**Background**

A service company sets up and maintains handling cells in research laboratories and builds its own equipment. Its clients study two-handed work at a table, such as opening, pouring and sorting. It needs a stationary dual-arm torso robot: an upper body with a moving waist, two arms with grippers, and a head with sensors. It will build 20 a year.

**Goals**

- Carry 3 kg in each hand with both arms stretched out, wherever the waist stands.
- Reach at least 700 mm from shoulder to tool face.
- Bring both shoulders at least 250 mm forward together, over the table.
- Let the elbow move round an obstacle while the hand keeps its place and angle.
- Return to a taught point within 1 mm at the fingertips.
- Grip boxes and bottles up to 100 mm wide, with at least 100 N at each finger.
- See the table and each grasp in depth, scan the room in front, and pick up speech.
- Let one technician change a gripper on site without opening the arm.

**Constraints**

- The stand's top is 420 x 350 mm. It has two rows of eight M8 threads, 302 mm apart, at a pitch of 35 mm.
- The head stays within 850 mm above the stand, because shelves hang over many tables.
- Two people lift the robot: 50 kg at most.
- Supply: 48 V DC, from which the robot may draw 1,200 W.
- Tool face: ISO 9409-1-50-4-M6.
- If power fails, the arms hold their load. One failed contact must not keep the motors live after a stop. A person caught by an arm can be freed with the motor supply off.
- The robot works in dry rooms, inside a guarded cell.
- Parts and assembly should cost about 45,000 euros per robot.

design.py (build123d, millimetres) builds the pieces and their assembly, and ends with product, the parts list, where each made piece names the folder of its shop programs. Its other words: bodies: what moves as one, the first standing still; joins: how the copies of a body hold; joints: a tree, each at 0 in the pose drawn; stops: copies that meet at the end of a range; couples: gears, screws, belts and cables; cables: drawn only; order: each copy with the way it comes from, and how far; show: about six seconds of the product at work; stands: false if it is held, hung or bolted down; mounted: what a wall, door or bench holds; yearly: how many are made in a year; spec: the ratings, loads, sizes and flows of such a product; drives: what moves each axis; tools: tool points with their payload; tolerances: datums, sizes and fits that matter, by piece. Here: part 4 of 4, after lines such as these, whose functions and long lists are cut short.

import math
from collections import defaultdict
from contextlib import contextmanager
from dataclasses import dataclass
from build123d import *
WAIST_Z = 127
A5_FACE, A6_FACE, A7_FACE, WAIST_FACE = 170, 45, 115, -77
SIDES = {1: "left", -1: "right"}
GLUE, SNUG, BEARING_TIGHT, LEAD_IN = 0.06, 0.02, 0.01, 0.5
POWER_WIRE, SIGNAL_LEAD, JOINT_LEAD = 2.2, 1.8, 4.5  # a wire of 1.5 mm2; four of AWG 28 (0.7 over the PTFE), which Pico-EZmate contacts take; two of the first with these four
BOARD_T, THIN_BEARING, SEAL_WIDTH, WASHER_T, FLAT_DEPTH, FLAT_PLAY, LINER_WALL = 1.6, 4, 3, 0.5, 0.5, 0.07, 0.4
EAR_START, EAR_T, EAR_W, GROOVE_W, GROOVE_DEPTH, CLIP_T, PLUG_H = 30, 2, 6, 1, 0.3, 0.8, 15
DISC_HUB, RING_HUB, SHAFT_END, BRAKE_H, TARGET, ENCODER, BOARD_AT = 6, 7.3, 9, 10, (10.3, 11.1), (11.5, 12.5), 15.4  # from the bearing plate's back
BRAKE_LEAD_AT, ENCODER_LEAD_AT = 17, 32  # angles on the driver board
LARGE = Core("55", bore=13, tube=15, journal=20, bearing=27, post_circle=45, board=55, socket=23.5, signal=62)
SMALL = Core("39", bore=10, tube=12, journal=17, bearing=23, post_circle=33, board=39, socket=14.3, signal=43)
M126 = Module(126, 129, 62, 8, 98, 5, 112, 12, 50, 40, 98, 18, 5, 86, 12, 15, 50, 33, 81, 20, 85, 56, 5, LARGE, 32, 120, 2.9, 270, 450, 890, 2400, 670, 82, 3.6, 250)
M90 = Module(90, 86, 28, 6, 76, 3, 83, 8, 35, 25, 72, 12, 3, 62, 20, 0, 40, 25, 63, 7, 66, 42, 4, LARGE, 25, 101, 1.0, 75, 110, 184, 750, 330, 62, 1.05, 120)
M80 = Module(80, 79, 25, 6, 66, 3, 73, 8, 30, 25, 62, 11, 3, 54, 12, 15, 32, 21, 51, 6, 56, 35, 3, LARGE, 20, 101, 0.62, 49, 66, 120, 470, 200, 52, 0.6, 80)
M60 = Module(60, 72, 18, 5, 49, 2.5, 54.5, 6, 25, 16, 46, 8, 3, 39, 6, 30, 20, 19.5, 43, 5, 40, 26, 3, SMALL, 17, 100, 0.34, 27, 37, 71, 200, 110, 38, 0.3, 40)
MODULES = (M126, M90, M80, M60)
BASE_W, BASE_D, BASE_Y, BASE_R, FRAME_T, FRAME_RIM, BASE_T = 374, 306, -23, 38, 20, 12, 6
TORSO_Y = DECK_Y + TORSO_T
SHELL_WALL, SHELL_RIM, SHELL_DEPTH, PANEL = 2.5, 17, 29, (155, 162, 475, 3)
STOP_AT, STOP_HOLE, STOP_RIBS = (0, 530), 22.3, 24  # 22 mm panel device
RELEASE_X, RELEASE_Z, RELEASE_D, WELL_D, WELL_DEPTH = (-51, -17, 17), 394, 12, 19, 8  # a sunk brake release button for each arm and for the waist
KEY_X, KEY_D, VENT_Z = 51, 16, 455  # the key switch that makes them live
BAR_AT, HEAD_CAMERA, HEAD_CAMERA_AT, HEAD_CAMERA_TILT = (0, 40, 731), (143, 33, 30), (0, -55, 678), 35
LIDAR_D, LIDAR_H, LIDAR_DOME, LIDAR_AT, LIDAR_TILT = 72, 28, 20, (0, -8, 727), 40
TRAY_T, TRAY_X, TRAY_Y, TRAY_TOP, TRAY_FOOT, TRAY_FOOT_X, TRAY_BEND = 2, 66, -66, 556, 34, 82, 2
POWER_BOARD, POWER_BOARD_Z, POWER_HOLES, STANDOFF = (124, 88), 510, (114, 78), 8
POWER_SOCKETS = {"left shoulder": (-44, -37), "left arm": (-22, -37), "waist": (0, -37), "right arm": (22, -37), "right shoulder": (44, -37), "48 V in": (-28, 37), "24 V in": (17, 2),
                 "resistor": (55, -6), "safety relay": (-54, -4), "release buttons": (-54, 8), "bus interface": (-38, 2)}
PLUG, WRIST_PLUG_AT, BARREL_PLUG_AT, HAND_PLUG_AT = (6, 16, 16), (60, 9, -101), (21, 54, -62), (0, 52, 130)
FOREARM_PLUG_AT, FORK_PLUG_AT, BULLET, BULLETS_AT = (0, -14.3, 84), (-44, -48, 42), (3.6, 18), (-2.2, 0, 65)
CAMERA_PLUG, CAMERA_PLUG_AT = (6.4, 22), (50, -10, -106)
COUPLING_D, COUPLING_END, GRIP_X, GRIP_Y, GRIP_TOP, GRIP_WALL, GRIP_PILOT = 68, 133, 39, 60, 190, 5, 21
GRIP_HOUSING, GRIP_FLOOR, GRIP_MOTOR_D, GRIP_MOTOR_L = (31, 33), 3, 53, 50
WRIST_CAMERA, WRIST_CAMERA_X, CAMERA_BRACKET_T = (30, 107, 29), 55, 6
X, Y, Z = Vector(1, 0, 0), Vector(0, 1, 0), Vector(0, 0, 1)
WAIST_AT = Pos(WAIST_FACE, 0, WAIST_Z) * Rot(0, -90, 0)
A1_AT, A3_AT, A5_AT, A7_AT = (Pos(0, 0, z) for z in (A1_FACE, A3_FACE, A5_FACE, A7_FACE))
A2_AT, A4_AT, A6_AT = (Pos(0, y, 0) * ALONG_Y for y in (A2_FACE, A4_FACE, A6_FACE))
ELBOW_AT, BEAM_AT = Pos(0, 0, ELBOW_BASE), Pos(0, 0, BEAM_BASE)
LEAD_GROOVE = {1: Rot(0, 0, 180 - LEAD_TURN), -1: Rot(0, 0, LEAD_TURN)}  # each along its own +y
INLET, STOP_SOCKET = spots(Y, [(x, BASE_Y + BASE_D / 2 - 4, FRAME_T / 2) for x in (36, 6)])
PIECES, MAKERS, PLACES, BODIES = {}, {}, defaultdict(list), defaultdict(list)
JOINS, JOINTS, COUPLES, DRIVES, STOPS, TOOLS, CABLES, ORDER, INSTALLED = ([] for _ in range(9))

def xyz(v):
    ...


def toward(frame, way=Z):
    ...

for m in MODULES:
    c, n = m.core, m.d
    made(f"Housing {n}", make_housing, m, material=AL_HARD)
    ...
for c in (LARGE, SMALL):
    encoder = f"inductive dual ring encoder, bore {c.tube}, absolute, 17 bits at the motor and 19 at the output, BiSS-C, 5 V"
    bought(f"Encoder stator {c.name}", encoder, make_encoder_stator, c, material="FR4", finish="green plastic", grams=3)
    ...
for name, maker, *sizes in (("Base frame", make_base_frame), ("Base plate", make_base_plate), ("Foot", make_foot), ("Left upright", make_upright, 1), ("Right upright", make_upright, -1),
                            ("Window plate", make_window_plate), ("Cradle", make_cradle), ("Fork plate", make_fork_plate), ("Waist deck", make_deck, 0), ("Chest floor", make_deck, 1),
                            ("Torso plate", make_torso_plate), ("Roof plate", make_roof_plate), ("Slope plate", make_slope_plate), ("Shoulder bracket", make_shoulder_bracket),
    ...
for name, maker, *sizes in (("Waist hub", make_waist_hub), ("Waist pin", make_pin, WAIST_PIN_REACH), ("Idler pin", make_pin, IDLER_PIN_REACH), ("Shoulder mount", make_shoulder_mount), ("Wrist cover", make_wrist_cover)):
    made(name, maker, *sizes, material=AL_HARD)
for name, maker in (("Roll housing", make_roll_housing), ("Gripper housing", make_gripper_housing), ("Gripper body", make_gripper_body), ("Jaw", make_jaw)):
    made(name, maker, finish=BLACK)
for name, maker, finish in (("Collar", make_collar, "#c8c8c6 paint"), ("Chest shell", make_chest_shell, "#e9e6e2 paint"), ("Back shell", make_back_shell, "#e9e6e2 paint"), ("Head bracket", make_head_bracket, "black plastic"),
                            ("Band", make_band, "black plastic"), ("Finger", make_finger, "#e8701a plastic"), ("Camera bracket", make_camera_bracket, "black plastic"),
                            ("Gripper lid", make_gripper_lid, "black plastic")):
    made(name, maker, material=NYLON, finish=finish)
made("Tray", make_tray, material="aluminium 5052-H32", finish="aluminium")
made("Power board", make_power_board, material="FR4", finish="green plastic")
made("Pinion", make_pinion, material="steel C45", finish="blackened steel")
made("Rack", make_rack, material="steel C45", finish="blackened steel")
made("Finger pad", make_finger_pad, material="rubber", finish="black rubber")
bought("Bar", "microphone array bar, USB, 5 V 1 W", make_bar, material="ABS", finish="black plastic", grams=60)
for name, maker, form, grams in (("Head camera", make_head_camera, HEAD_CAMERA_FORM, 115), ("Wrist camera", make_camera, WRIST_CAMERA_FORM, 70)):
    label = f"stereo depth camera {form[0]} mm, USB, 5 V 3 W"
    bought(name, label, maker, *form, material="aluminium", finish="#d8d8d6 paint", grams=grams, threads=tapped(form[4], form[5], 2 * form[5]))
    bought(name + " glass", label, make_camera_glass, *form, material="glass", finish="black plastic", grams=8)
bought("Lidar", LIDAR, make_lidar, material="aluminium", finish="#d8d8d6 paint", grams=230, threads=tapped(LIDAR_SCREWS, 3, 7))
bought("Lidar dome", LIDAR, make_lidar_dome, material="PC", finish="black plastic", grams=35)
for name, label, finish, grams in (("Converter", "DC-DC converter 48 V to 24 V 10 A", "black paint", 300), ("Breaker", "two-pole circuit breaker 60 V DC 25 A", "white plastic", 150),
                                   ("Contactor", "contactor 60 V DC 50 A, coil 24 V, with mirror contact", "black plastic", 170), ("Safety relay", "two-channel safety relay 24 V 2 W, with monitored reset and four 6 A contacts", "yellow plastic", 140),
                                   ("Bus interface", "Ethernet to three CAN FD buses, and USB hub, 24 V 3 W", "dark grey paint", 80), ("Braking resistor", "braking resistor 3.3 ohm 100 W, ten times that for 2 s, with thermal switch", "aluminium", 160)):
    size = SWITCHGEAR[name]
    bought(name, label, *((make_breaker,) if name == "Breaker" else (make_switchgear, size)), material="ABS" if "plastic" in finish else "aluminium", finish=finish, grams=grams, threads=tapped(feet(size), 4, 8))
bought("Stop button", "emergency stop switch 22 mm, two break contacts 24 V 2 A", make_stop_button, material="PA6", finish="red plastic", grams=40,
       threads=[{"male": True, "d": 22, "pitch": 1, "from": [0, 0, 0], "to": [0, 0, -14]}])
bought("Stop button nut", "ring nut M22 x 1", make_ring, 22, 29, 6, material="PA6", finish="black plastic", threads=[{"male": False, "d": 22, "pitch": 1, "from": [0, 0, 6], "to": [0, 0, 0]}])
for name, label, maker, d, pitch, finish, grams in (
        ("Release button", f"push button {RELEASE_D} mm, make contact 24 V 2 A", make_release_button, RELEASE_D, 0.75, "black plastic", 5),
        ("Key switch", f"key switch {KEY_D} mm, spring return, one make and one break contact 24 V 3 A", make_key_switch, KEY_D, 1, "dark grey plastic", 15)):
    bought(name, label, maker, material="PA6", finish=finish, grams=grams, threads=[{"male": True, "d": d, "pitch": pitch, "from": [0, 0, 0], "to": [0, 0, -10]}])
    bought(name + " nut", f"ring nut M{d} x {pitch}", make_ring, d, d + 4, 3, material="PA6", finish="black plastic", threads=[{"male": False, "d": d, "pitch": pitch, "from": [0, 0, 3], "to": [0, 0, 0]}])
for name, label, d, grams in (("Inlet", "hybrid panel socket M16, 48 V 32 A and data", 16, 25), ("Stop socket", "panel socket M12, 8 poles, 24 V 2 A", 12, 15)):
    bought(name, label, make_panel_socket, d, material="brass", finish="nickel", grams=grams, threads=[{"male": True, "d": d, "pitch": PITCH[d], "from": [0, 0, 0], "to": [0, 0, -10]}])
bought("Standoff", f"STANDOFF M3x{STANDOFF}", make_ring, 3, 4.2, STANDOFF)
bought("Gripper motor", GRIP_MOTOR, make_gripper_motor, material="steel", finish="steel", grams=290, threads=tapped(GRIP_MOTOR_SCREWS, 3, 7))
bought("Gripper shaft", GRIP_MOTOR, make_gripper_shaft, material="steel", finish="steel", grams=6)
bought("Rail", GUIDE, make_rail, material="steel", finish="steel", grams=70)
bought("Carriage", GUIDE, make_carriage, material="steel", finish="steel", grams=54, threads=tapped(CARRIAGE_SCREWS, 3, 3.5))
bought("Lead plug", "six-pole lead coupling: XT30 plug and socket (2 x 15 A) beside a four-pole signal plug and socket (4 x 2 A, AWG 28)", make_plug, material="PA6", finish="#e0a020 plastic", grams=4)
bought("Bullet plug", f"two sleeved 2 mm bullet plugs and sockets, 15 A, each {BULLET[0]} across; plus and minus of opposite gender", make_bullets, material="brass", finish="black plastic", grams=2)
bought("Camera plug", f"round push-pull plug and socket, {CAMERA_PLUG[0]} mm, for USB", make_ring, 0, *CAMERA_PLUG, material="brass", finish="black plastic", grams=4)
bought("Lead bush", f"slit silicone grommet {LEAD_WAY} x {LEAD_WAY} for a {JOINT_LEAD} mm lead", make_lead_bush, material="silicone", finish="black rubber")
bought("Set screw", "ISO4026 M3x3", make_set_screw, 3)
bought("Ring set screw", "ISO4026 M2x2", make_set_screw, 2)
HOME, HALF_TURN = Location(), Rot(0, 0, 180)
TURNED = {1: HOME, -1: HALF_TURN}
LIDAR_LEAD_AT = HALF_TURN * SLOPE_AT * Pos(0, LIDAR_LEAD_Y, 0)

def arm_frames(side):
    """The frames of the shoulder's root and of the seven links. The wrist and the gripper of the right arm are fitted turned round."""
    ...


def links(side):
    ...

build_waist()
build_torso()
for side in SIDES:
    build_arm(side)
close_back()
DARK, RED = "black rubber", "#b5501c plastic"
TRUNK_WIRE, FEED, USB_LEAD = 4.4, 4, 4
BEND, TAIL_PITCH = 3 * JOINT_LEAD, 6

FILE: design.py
LANES = {LARGE: {"joint": (-3.4, 0), "camera": (1.9, 2.9), "feed": (1.9, -2.9)}, SMALL: {"joint": (-2.2, 0), "camera": (2.3, 0)}}


def run(body, frame, *points):
    """Points of a lead on one body: (x, y, z), or with its direction there."""
    return [[body, xyz((frame * Pos(p[:3])).position), *([xyz(toward(frame, Vector(p[3]).normalized()))] if len(p) > 3 else [])] for p in points]


def lead(d, finish, *runs):
    CABLES.append({"d": d, "finish": finish, "through": [point for r in runs for point in r]})


def socket(m, side, way, height=0):
    """A driver's power socket. With a height, the wires leave its plug sideways."""
    return (0, side * m.core.socket, -m.board_back - height, way)


def signal_socket(m, side, way):
    return (*(Rot(0, 0, side * m.core.signal) * Pos(m.core.socket, 0, -m.board_back)).position, way)


def on_board(name, way):
    x, y = POWER_SOCKETS[name]
    return (-x, TRAY_Y + STANDOFF + BOARD_T, POWER_BOARD_Z + y, way)


def lane(m, name, fixed, out, on, moves):
    """A lead's way through a cable tube, from behind the cap to the end of the liner."""
    x, y = LANES[m.core][name]
    return run(on, fixed, (x, y, -m.length - 2, Z)) + run(moves, out, (x, y, 8, Z))


def through_tube(m, side, fixed, out, on, moves):
    """From a driver's second socket, round behind the cap and out through the cable tube."""
    x, turn = LANES[m.core]["joint"][0], -m.length - 16
    return (run(on, fixed, socket(m, side, -Z), (x / 2, side * (m.core.socket + 1.8), turn + 11.5, (-0.25, side * 0.25, -1)),
                (x, 2 * side * BEND, turn, -Z), (x, side * BEND, turn - BEND, -side * Y), (x, 0, turn, Z)) + lane(m, "joint", fixed, out, on, moves))


def tails(body, frame, side, *points):
    """The two power wires that are soldered into one side of a wrist driver, as far as they run singly. Each point: x, y, z, direction, and the step from there to one wire."""
    for k, finish in ((1, RED), (-1, DARK)):
        lead(POWER_WIRE, finish, run(body, frame, *((*(Vector(p) + k * Vector(apart)), way) for *p, way, apart in ((*socket(M60, side, -Z), TAIL_PITCH / 2 * X), *points))))


for m, frame, body in INSTALLED:
    inward, rise, rim = max(m.lead_radius - m.core.board / 2 + 1, 0), 8, m.core.board / 2 - 2
    lead(2.6, RED, run(body, frame, (-m.lead_radius, 0, -m.stator_back - m.winding, -Z), (-m.lead_radius, 0, rise - m.board_front, -Z),
                       (inward - m.lead_radius, 0, -m.board_front, (2 * inward * rise, 0, min(inward ** 2 - rise ** 2, 0)))))
    lead(1.2, DARK, run(body, frame * Rot(0, 0, BRAKE_LEAD_AT), (rim, 0, -m.plate_back - BRAKE_H, -Z), (rim, 0, -m.board_front, -Z)))
    lead(1.2, DARK, run(body, frame * Rot(0, 0, ENCODER_LEAD_AT), (m.core.journal / 2 + 5, 0, -m.plate_back - ENCODER[1], -Z), (m.core.journal / 2 + 5, 0, -m.board_front, -Z)))

HUB_TOP, HUB_FOOT, INLET_END, SIDEWAYS = 455, 385, INLET.position.Y - FRAME_RIM - 6, PLUG_H - 2.5
SWITCH_BACK = TORSO_Y + SHELL_DEPTH - 26
for s in SIDES:
    root, shoulder, upper, elbow, fore, wrist, fork, hand = arm_frames(s)
    b, top = links(s), wrist * TURNED[s]
    a1, a2, a3, a4, a5, a6, a7 = root * A1_AT, shoulder * A2_AT, upper * A3_AT, elbow * A4_AT, fore * A5_AT, wrist * A6_AT, fork * A7_AT
    tube_1, tube_3, tube_5 = (a1, shoulder * A1_AT, *b[0:2]), (a3, elbow * ELBOW_AT, *b[2:4]), (a5, wrist * BEAM_AT, *b[4:6])

    def shoulder_loop(dy):
        """From the bracket's floor, where the leads are tied as they leave the A1 tube, to the yoke's mouth."""
        return (run(b[1], shoulder, (s * 22, dy - 35, -49, s * X), (s * 56, dy - 35, -49, s * X), (s * 110, dy - 35, -16, (s * 0.1, 0, 1)))
                + run(b[2], upper, (s * 52, dy - 35, 68, (-s, 0, -0.4 if s > 0 else 0.1))))

    def across_yoke(dx):
        """On to the tie inside the yoke's tube. From tie to tie the leads are 290 long or more, and A2's range takes 275."""
        return run(b[2], upper, (s * (24 + dx), -10, 62, (-s * 0.3, 1, 0)), (s * (14 + dx), 28, 84, (-s * 0.2, 0, 1)), (s * (10 + dx), 20, 108, (-s * 0.3, -0.3, 1)))

    def elbow_loop(dx):
        """It starts where the outer plate never comes, and enters the forearm by that plate's window."""
        return run(b[3], elbow, (s * 42, -60, dx, -Y)) + run(b[4], fore, (dx, -102, 8, Z), (dx, -56, 58, Y))

    lead(JOINT_LEAD, RED, run("torso", HOME, on_board(f"{SIDES[s]} shoulder", Y), (s * 44, -42, 473, Y), (s * 62, -24, 478, (s, 0.1, 0.36))), run("torso", a1, socket(M90, 1, Z)))
    lead(JOINT_LEAD, RED, through_tube(M90, -1, *tube_1), run(b[1], shoulder, (-3, -13.5, -46, -Y), (-3, -22, -46, -Y), (-1, -35.5, -32.5, (0.1, 0, 1))), run(b[1], a2, socket(M90, 1, -Y, SIDEWAYS)))
    lead(FEED, RED, run("torso", HOME, on_board(f"{SIDES[s]} arm", Y), (s * 22, -30, 473, Y), (s * 48, 3, 474, (s, 0.1, 0.3))), lane(M90, "feed", *tube_1),
         run(b[1], shoulder, (2, -18, -47.5, -Y)), shoulder_loop(-1.5), across_yoke(-2), run(b[2], a3, socket(M80, 1, Z)))
    lead(SIGNAL_LEAD, DARK, run(b[1], a2, signal_socket(M90, -1, -Z)), run(b[1], shoulder, (6, -38, 8, (-0.7, -0.2, -1)), (-s * 14, -41, -24, -Z)), shoulder_loop(-5),
         across_yoke(-5.5), run(b[2], a3, signal_socket(M80, 1, Z)))
    lead(13, DARK, shoulder_loop(-1)[1:])  # braided sleeves round the leads, drawn as cables
    lead(10, DARK, elbow_loop(0))
    lead(JOINT_LEAD, RED, through_tube(M80, -1, *tube_3), run(b[3], elbow, (0, -28, -70, (0, -0.3, 1)), (0, -35.5, -42, (0, -0.15, 1))), run(b[3], a4, socket(M80, 1, -Y, SIDEWAYS)))
    (x, y, z), half, pair = FOREARM_PLUG_AT, PLUG[2] / 2, POWER_WIRE / 2
    lead(JOINT_LEAD, DARK, run(b[3], a4, socket(M80, -1, s * X, SIDEWAYS)), run(b[3], elbow, (s * 28, -40, 16, (s, -0.3, -0.8))), elbow_loop(2.2), run(b[4], fore, (0, -31, 59, Y), (x, y, z - half, Z)))
    tails(b[4], a5, -1, (x, y, z + half - A5_FACE, -Z, 2.5 * X))
    x, y, z = BULLETS_AT
    tails(b[4], a5, 1, (0, M60.core.socket, -M60.length - 2, -Z, TAIL_PITCH / 2 * X), (x, 20, z - A5_FACE, -Z, BULLET[0] / 2 * Y), (x, 10, z - 10 - A5_FACE, -Y, -BULLET[0] / 2 * Z), (x, y, z - A5_FACE, Z, -BULLET[0] / 2 * Y))
    from_bullets = run(b[4], fore, (x, y, z + BULLET[1], Z))
    (x, y, z), (u, v, w) = WRIST_PLUG_AT, BARREL_PLUG_AT
    lead(JOINT_LEAD, RED, from_bullets, lane(M60, "joint", *tube_5), run(b[5], wrist, (s * 22, 5, -116, s * X), (s * (x - 13), y - 2, z - half - 9, s * X), (s * x, y, z - half, (s * 0.3, 0, 1))))
    lead(JOINT_LEAD, RED, run(b[5], wrist, (s * x, y, z + half, (-s * 0.3, 0, 1)), (s * (x - 13), y - 1, z + half + 9, -s * X), (s * (u + BEND), y + 1, -84, (-s, 0.1, 0)), (s * u, y + 16, w - half - BEND, Y),
                              (s * u, v - BEND, w - half - BEND, Y), (s * u, v, w - half, Z)))
    lead(JOINT_LEAD, RED, run(b[5], wrist, (s * u, v, w + half, (0, -1, 1)), (s * u, v - 10, w + half + 4, -Y), (s * u, -20, w + half + 3, -Y),
                              (s * 14.3, -33.5, -39.3, (-s, 0, 1.7)), (s * 7, -33.5, -26.5, (-s, 0, 1.7))))
    tails(b[5], a6, 1, (s * 7, 26.5, -33.5 - A6_FACE, (s, 1.7, 0), pair * X))
    tails(b[5], a6, -1, (0, -M60.core.socket, -M60.board_back - 3, -Z, TAIL_PITCH / 2 * X), (0, -8, -M60.board_back - 10.5, (0, 1, -0.2), 2 * X), (0, -1.7, -M60.board_back - 18, -Z, pair * X))
    x, y, z = FORK_PLUG_AT
    lead(JOINT_LEAD, DARK, run(b[5], a6, (0, -1.7, -M60.board_back - 18, -Z)),
         run(b[6], fork, (0, -55, 0, -Y), (-s * 2, -70, 15, (-s * 0.2, 0, 1)), (s * (x + 14), -70, z - 4, (-s, 0, 0.3)), (s * x, y - half, z, Y)))
    for side in (1, -1):  # A7's wires leave by the open sides of the cap's windows, 8 from the barrel
        tails(b[6], a7, side, (0, side * 22.3, z - A7_FACE, side * Y, TAIL_PITCH / 2 * X), (-s * 11, side * 32, z - A7_FACE, -s * X, s * side * pair * Y))
    lead(JOINT_LEAD, DARK, run(b[6], fork, (s * x, y + half, z, Y), (s * (x + BEND), y + half + BEND, z, s * X), (-s * 11, -32, z, s * X)))
    (_, v, w), groove = HAND_PLUG_AT, hand * LEAD_GROOVE[s]
    lead(JOINT_LEAD, DARK, run(b[6], fork, (-s * 11, 32, z, -s * X), (-s * 32, 28, z, (-s, -0.4, 0)), (-s * 48, 10, 58, (0, -0.8, 1)), (-s * 56, -34, 104, (s * 0.1, -0.7, 1))),
         run(b[7], hand, (-50, -s * 58, 175, (0.4, -s, 0.4))), run(b[7], groove, (0, 98, 154, -Z), (0, v + half + 12, w, -Y), (0, v + half, w, -Y)))  # 274 from the fork to its plug; A7's range takes 256
    lead(JOINT_LEAD, DARK, run(b[7], groove, (0, v - half, w, -Y), (0, 10, w, -Y), (0, -3, GRIP_TOP - GRIP_MOTOR_L, (0, -0.3, 1))))
    x, y, z = CAMERA_PLUG_AT
    lead(USB_LEAD, DARK, run("torso", HOME, (s * 14 + 2, -42, HUB_TOP - 8, Y), (s * 18, -18, 458, (s * 0.5, 1, 0.8)), (s * 46, -4, 478, (s, 0.1, 0.3))), lane(M90, "camera", *tube_1),
         run(b[1], shoulder, (2, -12, -47, (0, -1, 0.1))), shoulder_loop(2.5), across_yoke(2), lane(M80, "camera", *tube_3),
         run(b[3], elbow, (s * 2, -34, -104, (0, -1, 0.9)), (s * 12, -50, -70, (s * 0.5, 0, 1)), (s * 37, -46, -22, (s * 0.4, 0, 1))), elbow_loop(-2.2), run(b[4], fore, (4.5, -22, 60, (0.1, 1, 0.2)), (2.3, 0, 88, Z)),
         lane(M60, "camera", *tube_5), run(b[5], wrist, (s * 26, -7, z - 2, (s, -0.2, 0.2)), (s * x, y, z, s * X)))
    hanging = (run(b[5], top, (98, -32, -84, (0, -0.8, 0.8)), (74, -82, -32, (-0.6, -0.3, 0.7))) + run(b[6], fork, (62, -88, 26, (0.1, 0.3, 1)), (70, -46, 84, (0.2, 0.7, 0.7)))
               + run(b[7], hand, (78, 4, 116, (0, 1, 0.2)), (70, 58, 140, (-0.2, 0.3, 1))) if s > 0 else
               run(b[5], top, (106, -24, -76, (0.2, -0.2, 1)), (102, -14, -14, (-0.3, 0.3, 1))) + run(b[6], fork, (-108, 2, 22, (0.2, -0.2, 1)), (-98, -16, 82, (0.3, -0.5, 1)))
               + run(b[7], hand, (62, 60, 128, (-0.2, 0.2, 1))))  # free from its plug to the camera, with 20 to spare at the ends of A6 and A7
    lead(USB_LEAD, DARK, run(b[5], wrist, (s * (x + CAMERA_PLUG[1]), y, z, s * X)), hanging, run(b[7], hand, (WRIST_CAMERA_X, 68, 188, Z), (WRIST_CAMERA_X, WRIST_CAMERA[1] / 2, 204, -Y)))


def waist_loop(x, y, front):
    """From the foot's grommet, with a reserve under the waist motor, up in front of it and through the deck. Tied above the deck, it has 35 to spare at the ends of the waist's range."""
    return (run("base", HOME, (x, y + 22, 10, -Y), (x, y, 34, Z), (x, y + 15, 49, Y), (x, y + 40, 43, Y), (x, y + 55, 58, Z), (x, y + 40, 73, -Y), ((x + front) / 2, -38, 87, (0, -1, 1)), (front, -57, WAIST_Z, Z), (front, -48, 170, (0, 0.5, 1)))
            + run("torso", HOME, (front + 6, -14, 204, (0.1, 1, 0.3)), (front + 10, 14, 232, Z)))


for dx, finish in ((-2.3, RED), (2.3, DARK)):
    lead(TRUNK_WIRE, finish, run("base", HOME, (33 + dx, INLET_END, 8, -Y)), waist_loop(31 + dx, -32, 16 + dx), run("torso", HOME, (32 + dx, 8, 262, (0, -0.5, 1)), (32 + dx, -17, 274, -Y)))  # inlet to breaker
    for points in (((50, -17, 284, Y), (50, 30, 268, Y)),  # breaker to first contactor
                   ((-30, 44, 280, Z), (-4, 38, 370, (0.4, 0, 1)), (24, 24, 490, (0, -0.2, 1)), (28, -26, 547, -Y), on_board("48 V in", -Y))):  # second contactor to power board
        lead(TRUNK_WIRE, finish, run("torso", Pos(dx, 0, 0), *points))
    lead(TRUNK_WIRE, finish, run("torso", Pos(0, dx, 0), (16, -40, 280, -X), (-17, -40, 276, -X)))  # breaker to converter
    lead(TRUNK_WIRE, finish, run("torso", Pos(0, dx, 0), (20, 50, 268, -X), (-20, 50, 268, -X)))  # first contactor to second
lead(5, RED, run("base", HOME, (38, INLET_END, 13, -Y)), waist_loop(43, -32, 52), run("torso", HOME, (60, 8, 312, (-0.2, -0.2, 1)), (12, -36, 356, (-0.5, -0.5, 1)), (6, -52, HUB_FOOT, Z)))  # inlet to bus interface
lead(4.5, DARK, run("base", HOME, (STOP_SOCKET.position.X, INLET_END, 10, -Y)), waist_loop(38, -32, 44), run("torso", HOME, (50, 4, 312, (-0.1, -0.2, 1)), (44, -20, 355, Z)))  # stop socket to safety relay
lead(JOINT_LEAD, RED, run("torso", HOME, on_board("waist", Y), (0, -40, 473, Y), (0, -14, 440, -Z), (0, 4, 312, -Z), (4, -4, 232, -Z), (22, -4, 204, (1, 0.2, -0.1))),
     run("base", HOME, (51, 42, 196, (0.3, 0.6, -0.7)), (55, 51, 153, (0.05, -0.3, -1))), run("base", WAIST_AT, socket(M126, 1, -Y, SIDEWAYS)))
for d, finish, *points in ((4.5, RED, (-50, -10, 292, Z), (-36, 6, 420, Z), (-18, -26, 510, (0.1, -1, 0.3)), on_board("24 V in", -Y)),  # converter to power board
                           (4, DARK, on_board("safety relay", Y), (52, -34, 490, -Z), (50, -34, 455, -Z)),  # power board to safety relay: its supply, and the brake rail
                           (3, DARK, (52, -4, 355, -Z), (54, 42, 306, -Z), (54, 44, 280, -Z)),  # safety relay to each contactor: coil and mirror contact
                           (3, DARK, (40, 6, 355, -Z), (0, 20, 334, (-1, 0.3, -0.1)), (-46, 38, 304, -Z), (-46, 38, 280, -Z)),
                           (4.5, RED, on_board("resistor", Y), (-55, -36, 488, -Z), (-54, -56, 455, (0, -0.3, -1))),  # power board to braking resistor
                           (2.6, DARK, (-48, -44, 375, Y), (-30, -30, 370, X), (34.5, -30, 370, X)),  # the resistor's thermal switch to safety relay
                           (4, DARK, on_board("bus interface", Y), (28, -30, 498, (-0.7, 0.1, -1)), (2, -36, 478, (-0.6, -0.4, -1)), (-8, -48, HUB_TOP, -Z)),  # power board to bus interface
                           *((2.6, DARK, on_board("release buttons", Y), (52 + x / 20, -16, 518, Y), (30 + x / 2, 48, 462, (x / 100 - 0.5, 0.2, -1)), (x, 76, RELEASE_Z, Y), (x, SWITCH_BACK, RELEASE_Z, Y))
                             for x in (*RELEASE_X, KEY_X)),  # power board to release buttons and key switch
                           (2.6, DARK, (KEY_X - 3, SWITCH_BACK, RELEASE_Z, -Y), (46, 50, 372, -Y), (46, 16, 384, -Y)),  # the key switch's break contact to safety relay
                           (4, DARK, (0, TORSO_Y + SHELL_DEPTH - 42, STOP_AT[1], -Y), (14, 46, 470, -Z), (42, 16, 436, -Y)),  # stop button to safety relay
                           (4, DARK, (0, BAR_AT[1], 718, -Y), (0, 28, 704, -Z), (0, 28, 660, -Z), (8, 0, 600, -Z), (10, -12, 480, -Z), (10, -42, 440, -Y)),  # bar to bus interface
                           (4, DARK, (0, -46.5, 666, Y), (0, -34, 665, (0, 1, -0.2)), (0, -20, 650, -Z), (-6, -14, 600, -Z), (-8, -12, 470, -Z), (-8, -42, 430, -Y)),  # head camera to bus interface
                           (5, DARK, (-LIDAR_D / 2, -20, 713, (-1, 0, -0.2)), (-84, -4, 676, (-0.6, 0.2, -1)), (-110, 14, 622, -Z), (*LIDAR_LEAD_AT.position, -toward(LIDAR_LEAD_AT)), (*(LIDAR_LEAD_AT * Pos(0, 0, -12)).position, -toward(LIDAR_LEAD_AT)), (-62, 30, 540, (0.8, 0, -1)),
                            (-16, 4, 450, (0, -0.6, -1)), (-10, -42, 418, -Y))):  # lidar to bus interface
    lead(d, finish, run("torso", HOME, *points))

SHOW = [
    {"move": {"waist": 8, "left A1": 14, "left A2": -32, "left A3": 4, "left A4": 16, "left A5": 28, "left A6": -12, "left A7": 40}, "seconds": 1.5},
    {"move": {"left grip": -375}, "seconds": 0.6},
    {"move": {"waist": 0, "left A1": -8, "left A2": -8, "left A3": 22, "left A4": -8, "left A5": 4, "left A6": -4, "left A7": -60,
              "right A1": -48, "right A2": 4, "right A3": 56, "right A4": -14, "right A5": -6, "right A6": 4, "right A7": 50, "right grip": 110}, "seconds": 1.8},
    {"move": {"waist": 12, "left grip": 0, "right grip": -275, "right A4": -28, "right A6": -8}, "seconds": 1},
    {"move": {drive["joint"]: 0 for drive in DRIVES}, "seconds": 1.5},
]


def copies(piece):
    maker, sizes = MAKERS[piece]
    part = maker(*sizes)
    return [frame * part for frame in PLACES[piece]]


# The stator's bore and the bearing plate's pilot are finish-turned to H7 and h7, so their play is never less than drawn.
TOLERANCES = {f"{piece} {m.d}": {"general": "ISO 2768-mK", "features": [{"at": [0, d / 2, -m.housing_back + m.winding / 2], "size": band}]}
              for m in MODULES for piece, d, band in (("Housing", m.stator, "H7"), ("Bearing plate", m.stator - SNUG, "h7"))}

if __name__ == "__main__":
    assembly = Compound(children=[
        *copies("Base frame"),  # Base frame
        *copies("Inlet"),  # Inlet
        *copies("Stop socket"),  # Stop socket
        *copies("Base plate"),  # Base plate
        *copies("Sunk screw M5x16 A2"),  # Sunk screw M5x16 A2
        *copies("Foot"),  # Foot
        *copies("Grommet 28x10"),  # Grommet 28x10
        *copies("Dowel 4x16"),  # Dowel 4x16
        *copies("Cradle"),  # Cradle
        *copies("Cap screw M5x16"),  # Cap screw M5x16
        *copies("Housing 126"),  # Housing 126
        *copies("Dowel 3x8"),  # Dowel 3x8
        *copies("Inner ring 6704"),  # Inner ring 6704
        *copies("Outer ring 6704"),  # Outer ring 6704
        *copies("Bore lock ring 55"),  # Bore lock ring 55
        *copies("Stator 126"),  # Stator 126
        *copies("Rotor shaft 126"),  # Rotor shaft 126
        *copies("Rotor 126"),  # Rotor 126
        *copies("Shaft lock ring 55"),  # Shaft lock ring 55
        *copies("Shaft seal 55"),  # Shaft seal 55
        *copies("Wave washer 55"),  # Wave washer 55
        *copies("Bearing plate 126"),  # Bearing plate 126
        *copies("Brake 126"),  # Brake 126
        *copies("Brake disc 126"),  # Brake disc 126
        *copies("Cap screw M2.5x10"),  # Cap screw M2.5x10
        *copies("Motor encoder ring 55"),  # Motor encoder ring 55
        *copies("Retaining ring 55"),  # Retaining ring 55
        *copies("Wave generator 126"),  # Wave generator 126
        *copies("Circular spline 126"),  # Circular spline 126
        *copies("Roller ring 126"),  # Roller ring 126
        *copies("Output ring 126"),  # Output ring 126
        *copies("Flexspline 126"),  # Flexspline 126
        *copies("Hub seal 55"),  # Hub seal 55
        *copies("Cable tube 126"),  # Cable tube 126
        *copies("Cap screw M5x40"),  # Cap screw M5x40
        *copies("Output encoder ring 55"),  # Output encoder ring 55
        *copies("Ring set screw"),  # Ring set screw
        *copies("Encoder stator 55"),  # Encoder stator 55
        *copies("Driver board 55"),  # Driver board 55
        *copies("Cap screw M2x10"),  # Cap screw M2x10
        *copies("Cap 126"),  # Cap 126
        *copies("Inner ring 6702"),  # Inner ring 6702
        *copies("Outer ring 6702"),  # Outer ring 6702
        *copies("Cap screw M2.5x30"),  # Cap screw M2.5x30
        *copies("Cap screw M5x50"),  # Cap screw M5x50
        *copies("Left upright"),  # Left upright
        *copies("Right upright"),  # Right upright
        *copies("Sunk screw M5x20"),  # Sunk screw M5x20
        *copies("Inner ring 6804"),  # Inner ring 6804
        *copies("Outer ring 6804"),  # Outer ring 6804
        *copies("Window plate"),  # Window plate
        *copies("Button screw M3x14"),  # Button screw M3x14
        *copies("Waist hub"),  # Waist hub
        *copies("Dowel 6x16"),  # Dowel 6x16
        *copies("Fork plate"),  # Fork plate
        *copies("Button screw M6x20"),  # Button screw M6x20
        *copies("Waist deck"),  # Waist deck
        *copies("Converter"),  # Converter
        *copies("Cap screw M4x14"),  # Cap screw M4x14
        *copies("Breaker"),  # Breaker
        *copies("Contactor"),  # Contactor
        *copies("Button screw M4x16"),  # Button screw M4x16
        *copies("Chest floor"),  # Chest floor
        *copies("Waist pin"),  # Waist pin
        *copies("Button screw M3x10"),  # Button screw M3x10
        *copies("Tray"),  # Tray
        *copies("Standoff"),  # Standoff
        *copies("Power board"),  # Power board
        *copies("Cap screw M3x6"),  # Cap screw M3x6
        *copies("Safety relay"),  # Safety relay
        *copies("Button screw M4x8"),  # Button screw M4x8
        *copies("Bus interface"),  # Bus interface
        *copies("Braking resistor"),  # Braking resistor
        *copies("Button screw M4x10"),  # Button screw M4x10
        *copies("Torso plate"),  # Torso plate
        *copies("Shoulder mount"),  # Shoulder mount
        *copies("Slope plate"),  # Slope plate
        *copies("Grommet 12x8"),  # Grommet 12x8
        *copies("Head bracket"),  # Head bracket
        *copies("Insert M4x8"),  # Insert M4x8
        *copies("Insert M3x4"),  # Insert M3x4
        *copies("Lidar"),  # Lidar
        *copies("Lidar dome"),  # Lidar dome
        *copies("Cap screw M3x10"),  # Cap screw M3x10
        *copies("Head camera"),  # Head camera
        *copies("Head camera glass"),  # Head camera glass
        *copies("Cap screw M4x10"),  # Cap screw M4x10
        *copies("Bar"),  # Bar
        *copies("Cap screw M3x18"),  # Cap screw M3x18
        *copies("Roof plate"),  # Roof plate
        *copies("Cap screw M4x16"),  # Cap screw M4x16
        *copies("Dowel 4x12"),  # Dowel 4x12
        *copies("Sunk screw M4x12"),  # Sunk screw M4x12
        *copies("Sunk screw M5x16"),  # Sunk screw M5x16
        *copies("Chest shell"),  # Chest shell
        *copies("Cap screw M4x12"),  # Cap screw M4x12
        *copies("Housing 90"),  # Housing 90
        *copies("Stator 90"),  # Stator 90
        *copies("Rotor shaft 90"),  # Rotor shaft 90
        *copies("Rotor 90"),  # Rotor 90
        *copies("Bearing plate 90"),  # Bearing plate 90
        *copies("Brake 90"),  # Brake 90
        *copies("Brake disc 90"),  # Brake disc 90
        *copies("Wave generator 90"),  # Wave generator 90
        *copies("Circular spline 90"),  # Circular spline 90
        *copies("Roller ring 90"),  # Roller ring 90
        *copies("Output ring 90"),  # Output ring 90
        *copies("Flexspline 90"),  # Flexspline 90
        *copies("Cable tube 90"),  # Cable tube 90
        *copies("Cap screw M3x25"),  # Cap screw M3x25
        *copies("Cap 90"),  # Cap 90
        *copies("Cable liner 90"),  # Cable liner 90
        *copies("Cap screw M3x35"),  # Cap screw M3x35
        *copies("Collar"),  # Collar
        *copies("Shoulder bracket"),  # Shoulder bracket
        *copies("Cap screw M3x14"),  # Cap screw M3x14
        *copies("Yoke"),  # Yoke
        *copies("Shoulder cover"),  # Shoulder cover
        *copies("Dowel 3x12"),  # Dowel 3x12
        *copies("Cap screw M3x12"),  # Cap screw M3x12
        *copies("Idler pin"),  # Idler pin
        *copies("Housing 80"),  # Housing 80
        *copies("Stator 80"),  # Stator 80
        *copies("Rotor shaft 80"),  # Rotor shaft 80
        *copies("Rotor 80"),  # Rotor 80
        *copies("Bearing plate 80"),  # Bearing plate 80
        *copies("Brake 80"),  # Brake 80
        *copies("Brake disc 80"),  # Brake disc 80
        *copies("Wave generator 80"),  # Wave generator 80
        *copies("Circular spline 80"),  # Circular spline 80
        *copies("Roller ring 80"),  # Roller ring 80

        *copies("Output ring 80"),  # Output ring 80
        *copies("Flexspline 80"),  # Flexspline 80
        *copies("Cable tube 80"),  # Cable tube 80
        *copies("Cap 80"),  # Cap 80
        *copies("Cable liner 80"),  # Cable liner 80
        *copies("Cap screw M3x30"),  # Cap screw M3x30
        *copies("Band"),  # Band
        *copies("Cap screw M2.5x12"),  # Cap screw M2.5x12
        *copies("Elbow housing"),  # Elbow housing
        *copies("Elbow cover"),  # Elbow cover
        *copies("Cap screw M3x16"),  # Cap screw M3x16
        *copies("Inner elbow plate"),  # Inner elbow plate
        *copies("Forearm"),  # Forearm
        *copies("Outer elbow plate"),  # Outer elbow plate
        *copies("Housing 60"),  # Housing 60
        *copies("Inner ring 6703"),  # Inner ring 6703
        *copies("Outer ring 6703"),  # Outer ring 6703
        *copies("Bore lock ring 39"),  # Bore lock ring 39
        *copies("Stator 60"),  # Stator 60
        *copies("Rotor shaft 60"),  # Rotor shaft 60
        *copies("Rotor 60"),  # Rotor 60
        *copies("Shaft lock ring 39"),  # Shaft lock ring 39
        *copies("Shaft seal 39"),  # Shaft seal 39
        *copies("Wave washer 39"),  # Wave washer 39
        *copies("Bearing plate 60"),  # Bearing plate 60
        *copies("Brake 60"),  # Brake 60
        *copies("Brake disc 60"),  # Brake disc 60
        *copies("Motor encoder ring 39"),  # Motor encoder ring 39
        *copies("Retaining ring 39"),  # Retaining ring 39
        *copies("Wave generator 60"),  # Wave generator 60
        *copies("Circular spline 60"),  # Circular spline 60
        *copies("Roller ring 60"),  # Roller ring 60
        *copies("Output ring 60"),  # Output ring 60
        *copies("Flexspline 60"),  # Flexspline 60
        *copies("Hub seal 39"),  # Hub seal 39
        *copies("Cable tube 60"),  # Cable tube 60
        *copies("Cap screw M2.5x16"),  # Cap screw M2.5x16
        *copies("Output encoder ring 39"),  # Output encoder ring 39
        *copies("Encoder stator 39"),  # Encoder stator 39
        *copies("Driver board 39"),  # Driver board 39
        *copies("Cap 60"),  # Cap 60
        *copies("Inner ring 6701"),  # Inner ring 6701
        *copies("Outer ring 6701"),  # Outer ring 6701
        *copies("Cap screw M2x30"),  # Cap screw M2x30
        *copies("Cable liner 60"),  # Cable liner 60
        *copies("Cap screw M2.5x25"),  # Cap screw M2.5x25
        *copies("Lead plug"),  # Lead plug
        *copies("Bullet plug"),  # Bullet plug
        *copies("Wrist beam"),  # Wrist beam
        *copies("Wrist tie"),  # Wrist tie
        *copies("Wrist barrel"),  # Wrist barrel
        *copies("Wrist plate"),  # Wrist plate
        *copies("Camera plug"),  # Camera plug
        *copies("Wrist fork"),  # Wrist fork
        *copies("Wrist cover"),  # Wrist cover
        *copies("Button screw M3x16"),  # Button screw M3x16
        *copies("Dowel 3x14"),  # Dowel 3x14
        *copies("Button screw M3x8"),  # Button screw M3x8
        *copies("Grommet 12x12.5"),  # Grommet 12x12.5
        *copies("Roll housing"),  # Roll housing
        *copies("Tool flange"),  # Tool flange
        *copies("Coupling"),  # Coupling
        *copies("Dowel 6x18"),  # Dowel 6x18
        *copies("Button screw M6x12"),  # Button screw M6x12
        *copies("Gripper body"),  # Gripper body
        *copies("Gripper motor"),  # Gripper motor
        *copies("Gripper shaft"),  # Gripper shaft
        *copies("Pinion"),  # Pinion
        *copies("Set screw"),  # Set screw
        *copies("Gripper housing"),  # Gripper housing
        *copies("Button screw M3x12"),  # Button screw M3x12
        *copies("Camera bracket"),  # Camera bracket
        *copies("Wrist camera"),  # Wrist camera
        *copies("Wrist camera glass"),  # Wrist camera glass
        *copies("Rail"),  # Rail
        *copies("Carriage"),  # Carriage
        *copies("Cap screw M3x8"),  # Cap screw M3x8
        *copies("Rack"),  # Rack
        *copies("Sunk screw M3x8"),  # Sunk screw M3x8
        *copies("Gripper lid"),  # Gripper lid
        *copies("Finger"),  # Finger
        *copies("Finger pad"),  # Finger pad
        *copies("Jaw"),  # Jaw
        *copies("Lead bush"),  # Lead bush
        *copies("Cap screw M3x70"),  # Cap screw M3x70
        *copies("Back shell"),  # Back shell
        *copies("Stop button"),  # Stop button
        *copies("Stop button nut"),  # Stop button nut
        *copies("Release button"),  # Release button
        *copies("Release button nut"),  # Release button nut
        *copies("Key switch"),  # Key switch
        *copies("Key switch nut"),  # Key switch nut
    ])

product = {
    "name": "Dual-arm torso robot",
    "yearly": 20,
    "pieces": PIECES,
    "tolerances": TOLERANCES,
    "bodies": dict(BODIES),
    "joins": JOINS,
    "joints": JOINTS,
    "couples": COUPLES,
    "drives": DRIVES,
    "stops": STOPS,
    "tools": TOOLS,
    "cables": CABLES,
    "order": ORDER,
    "show": SHOW,
    "stands": False,
    "mounted": ["Base frame-1"],
    "spec": {"grams": 36000, "volts": 48, "watts": 1200},
}
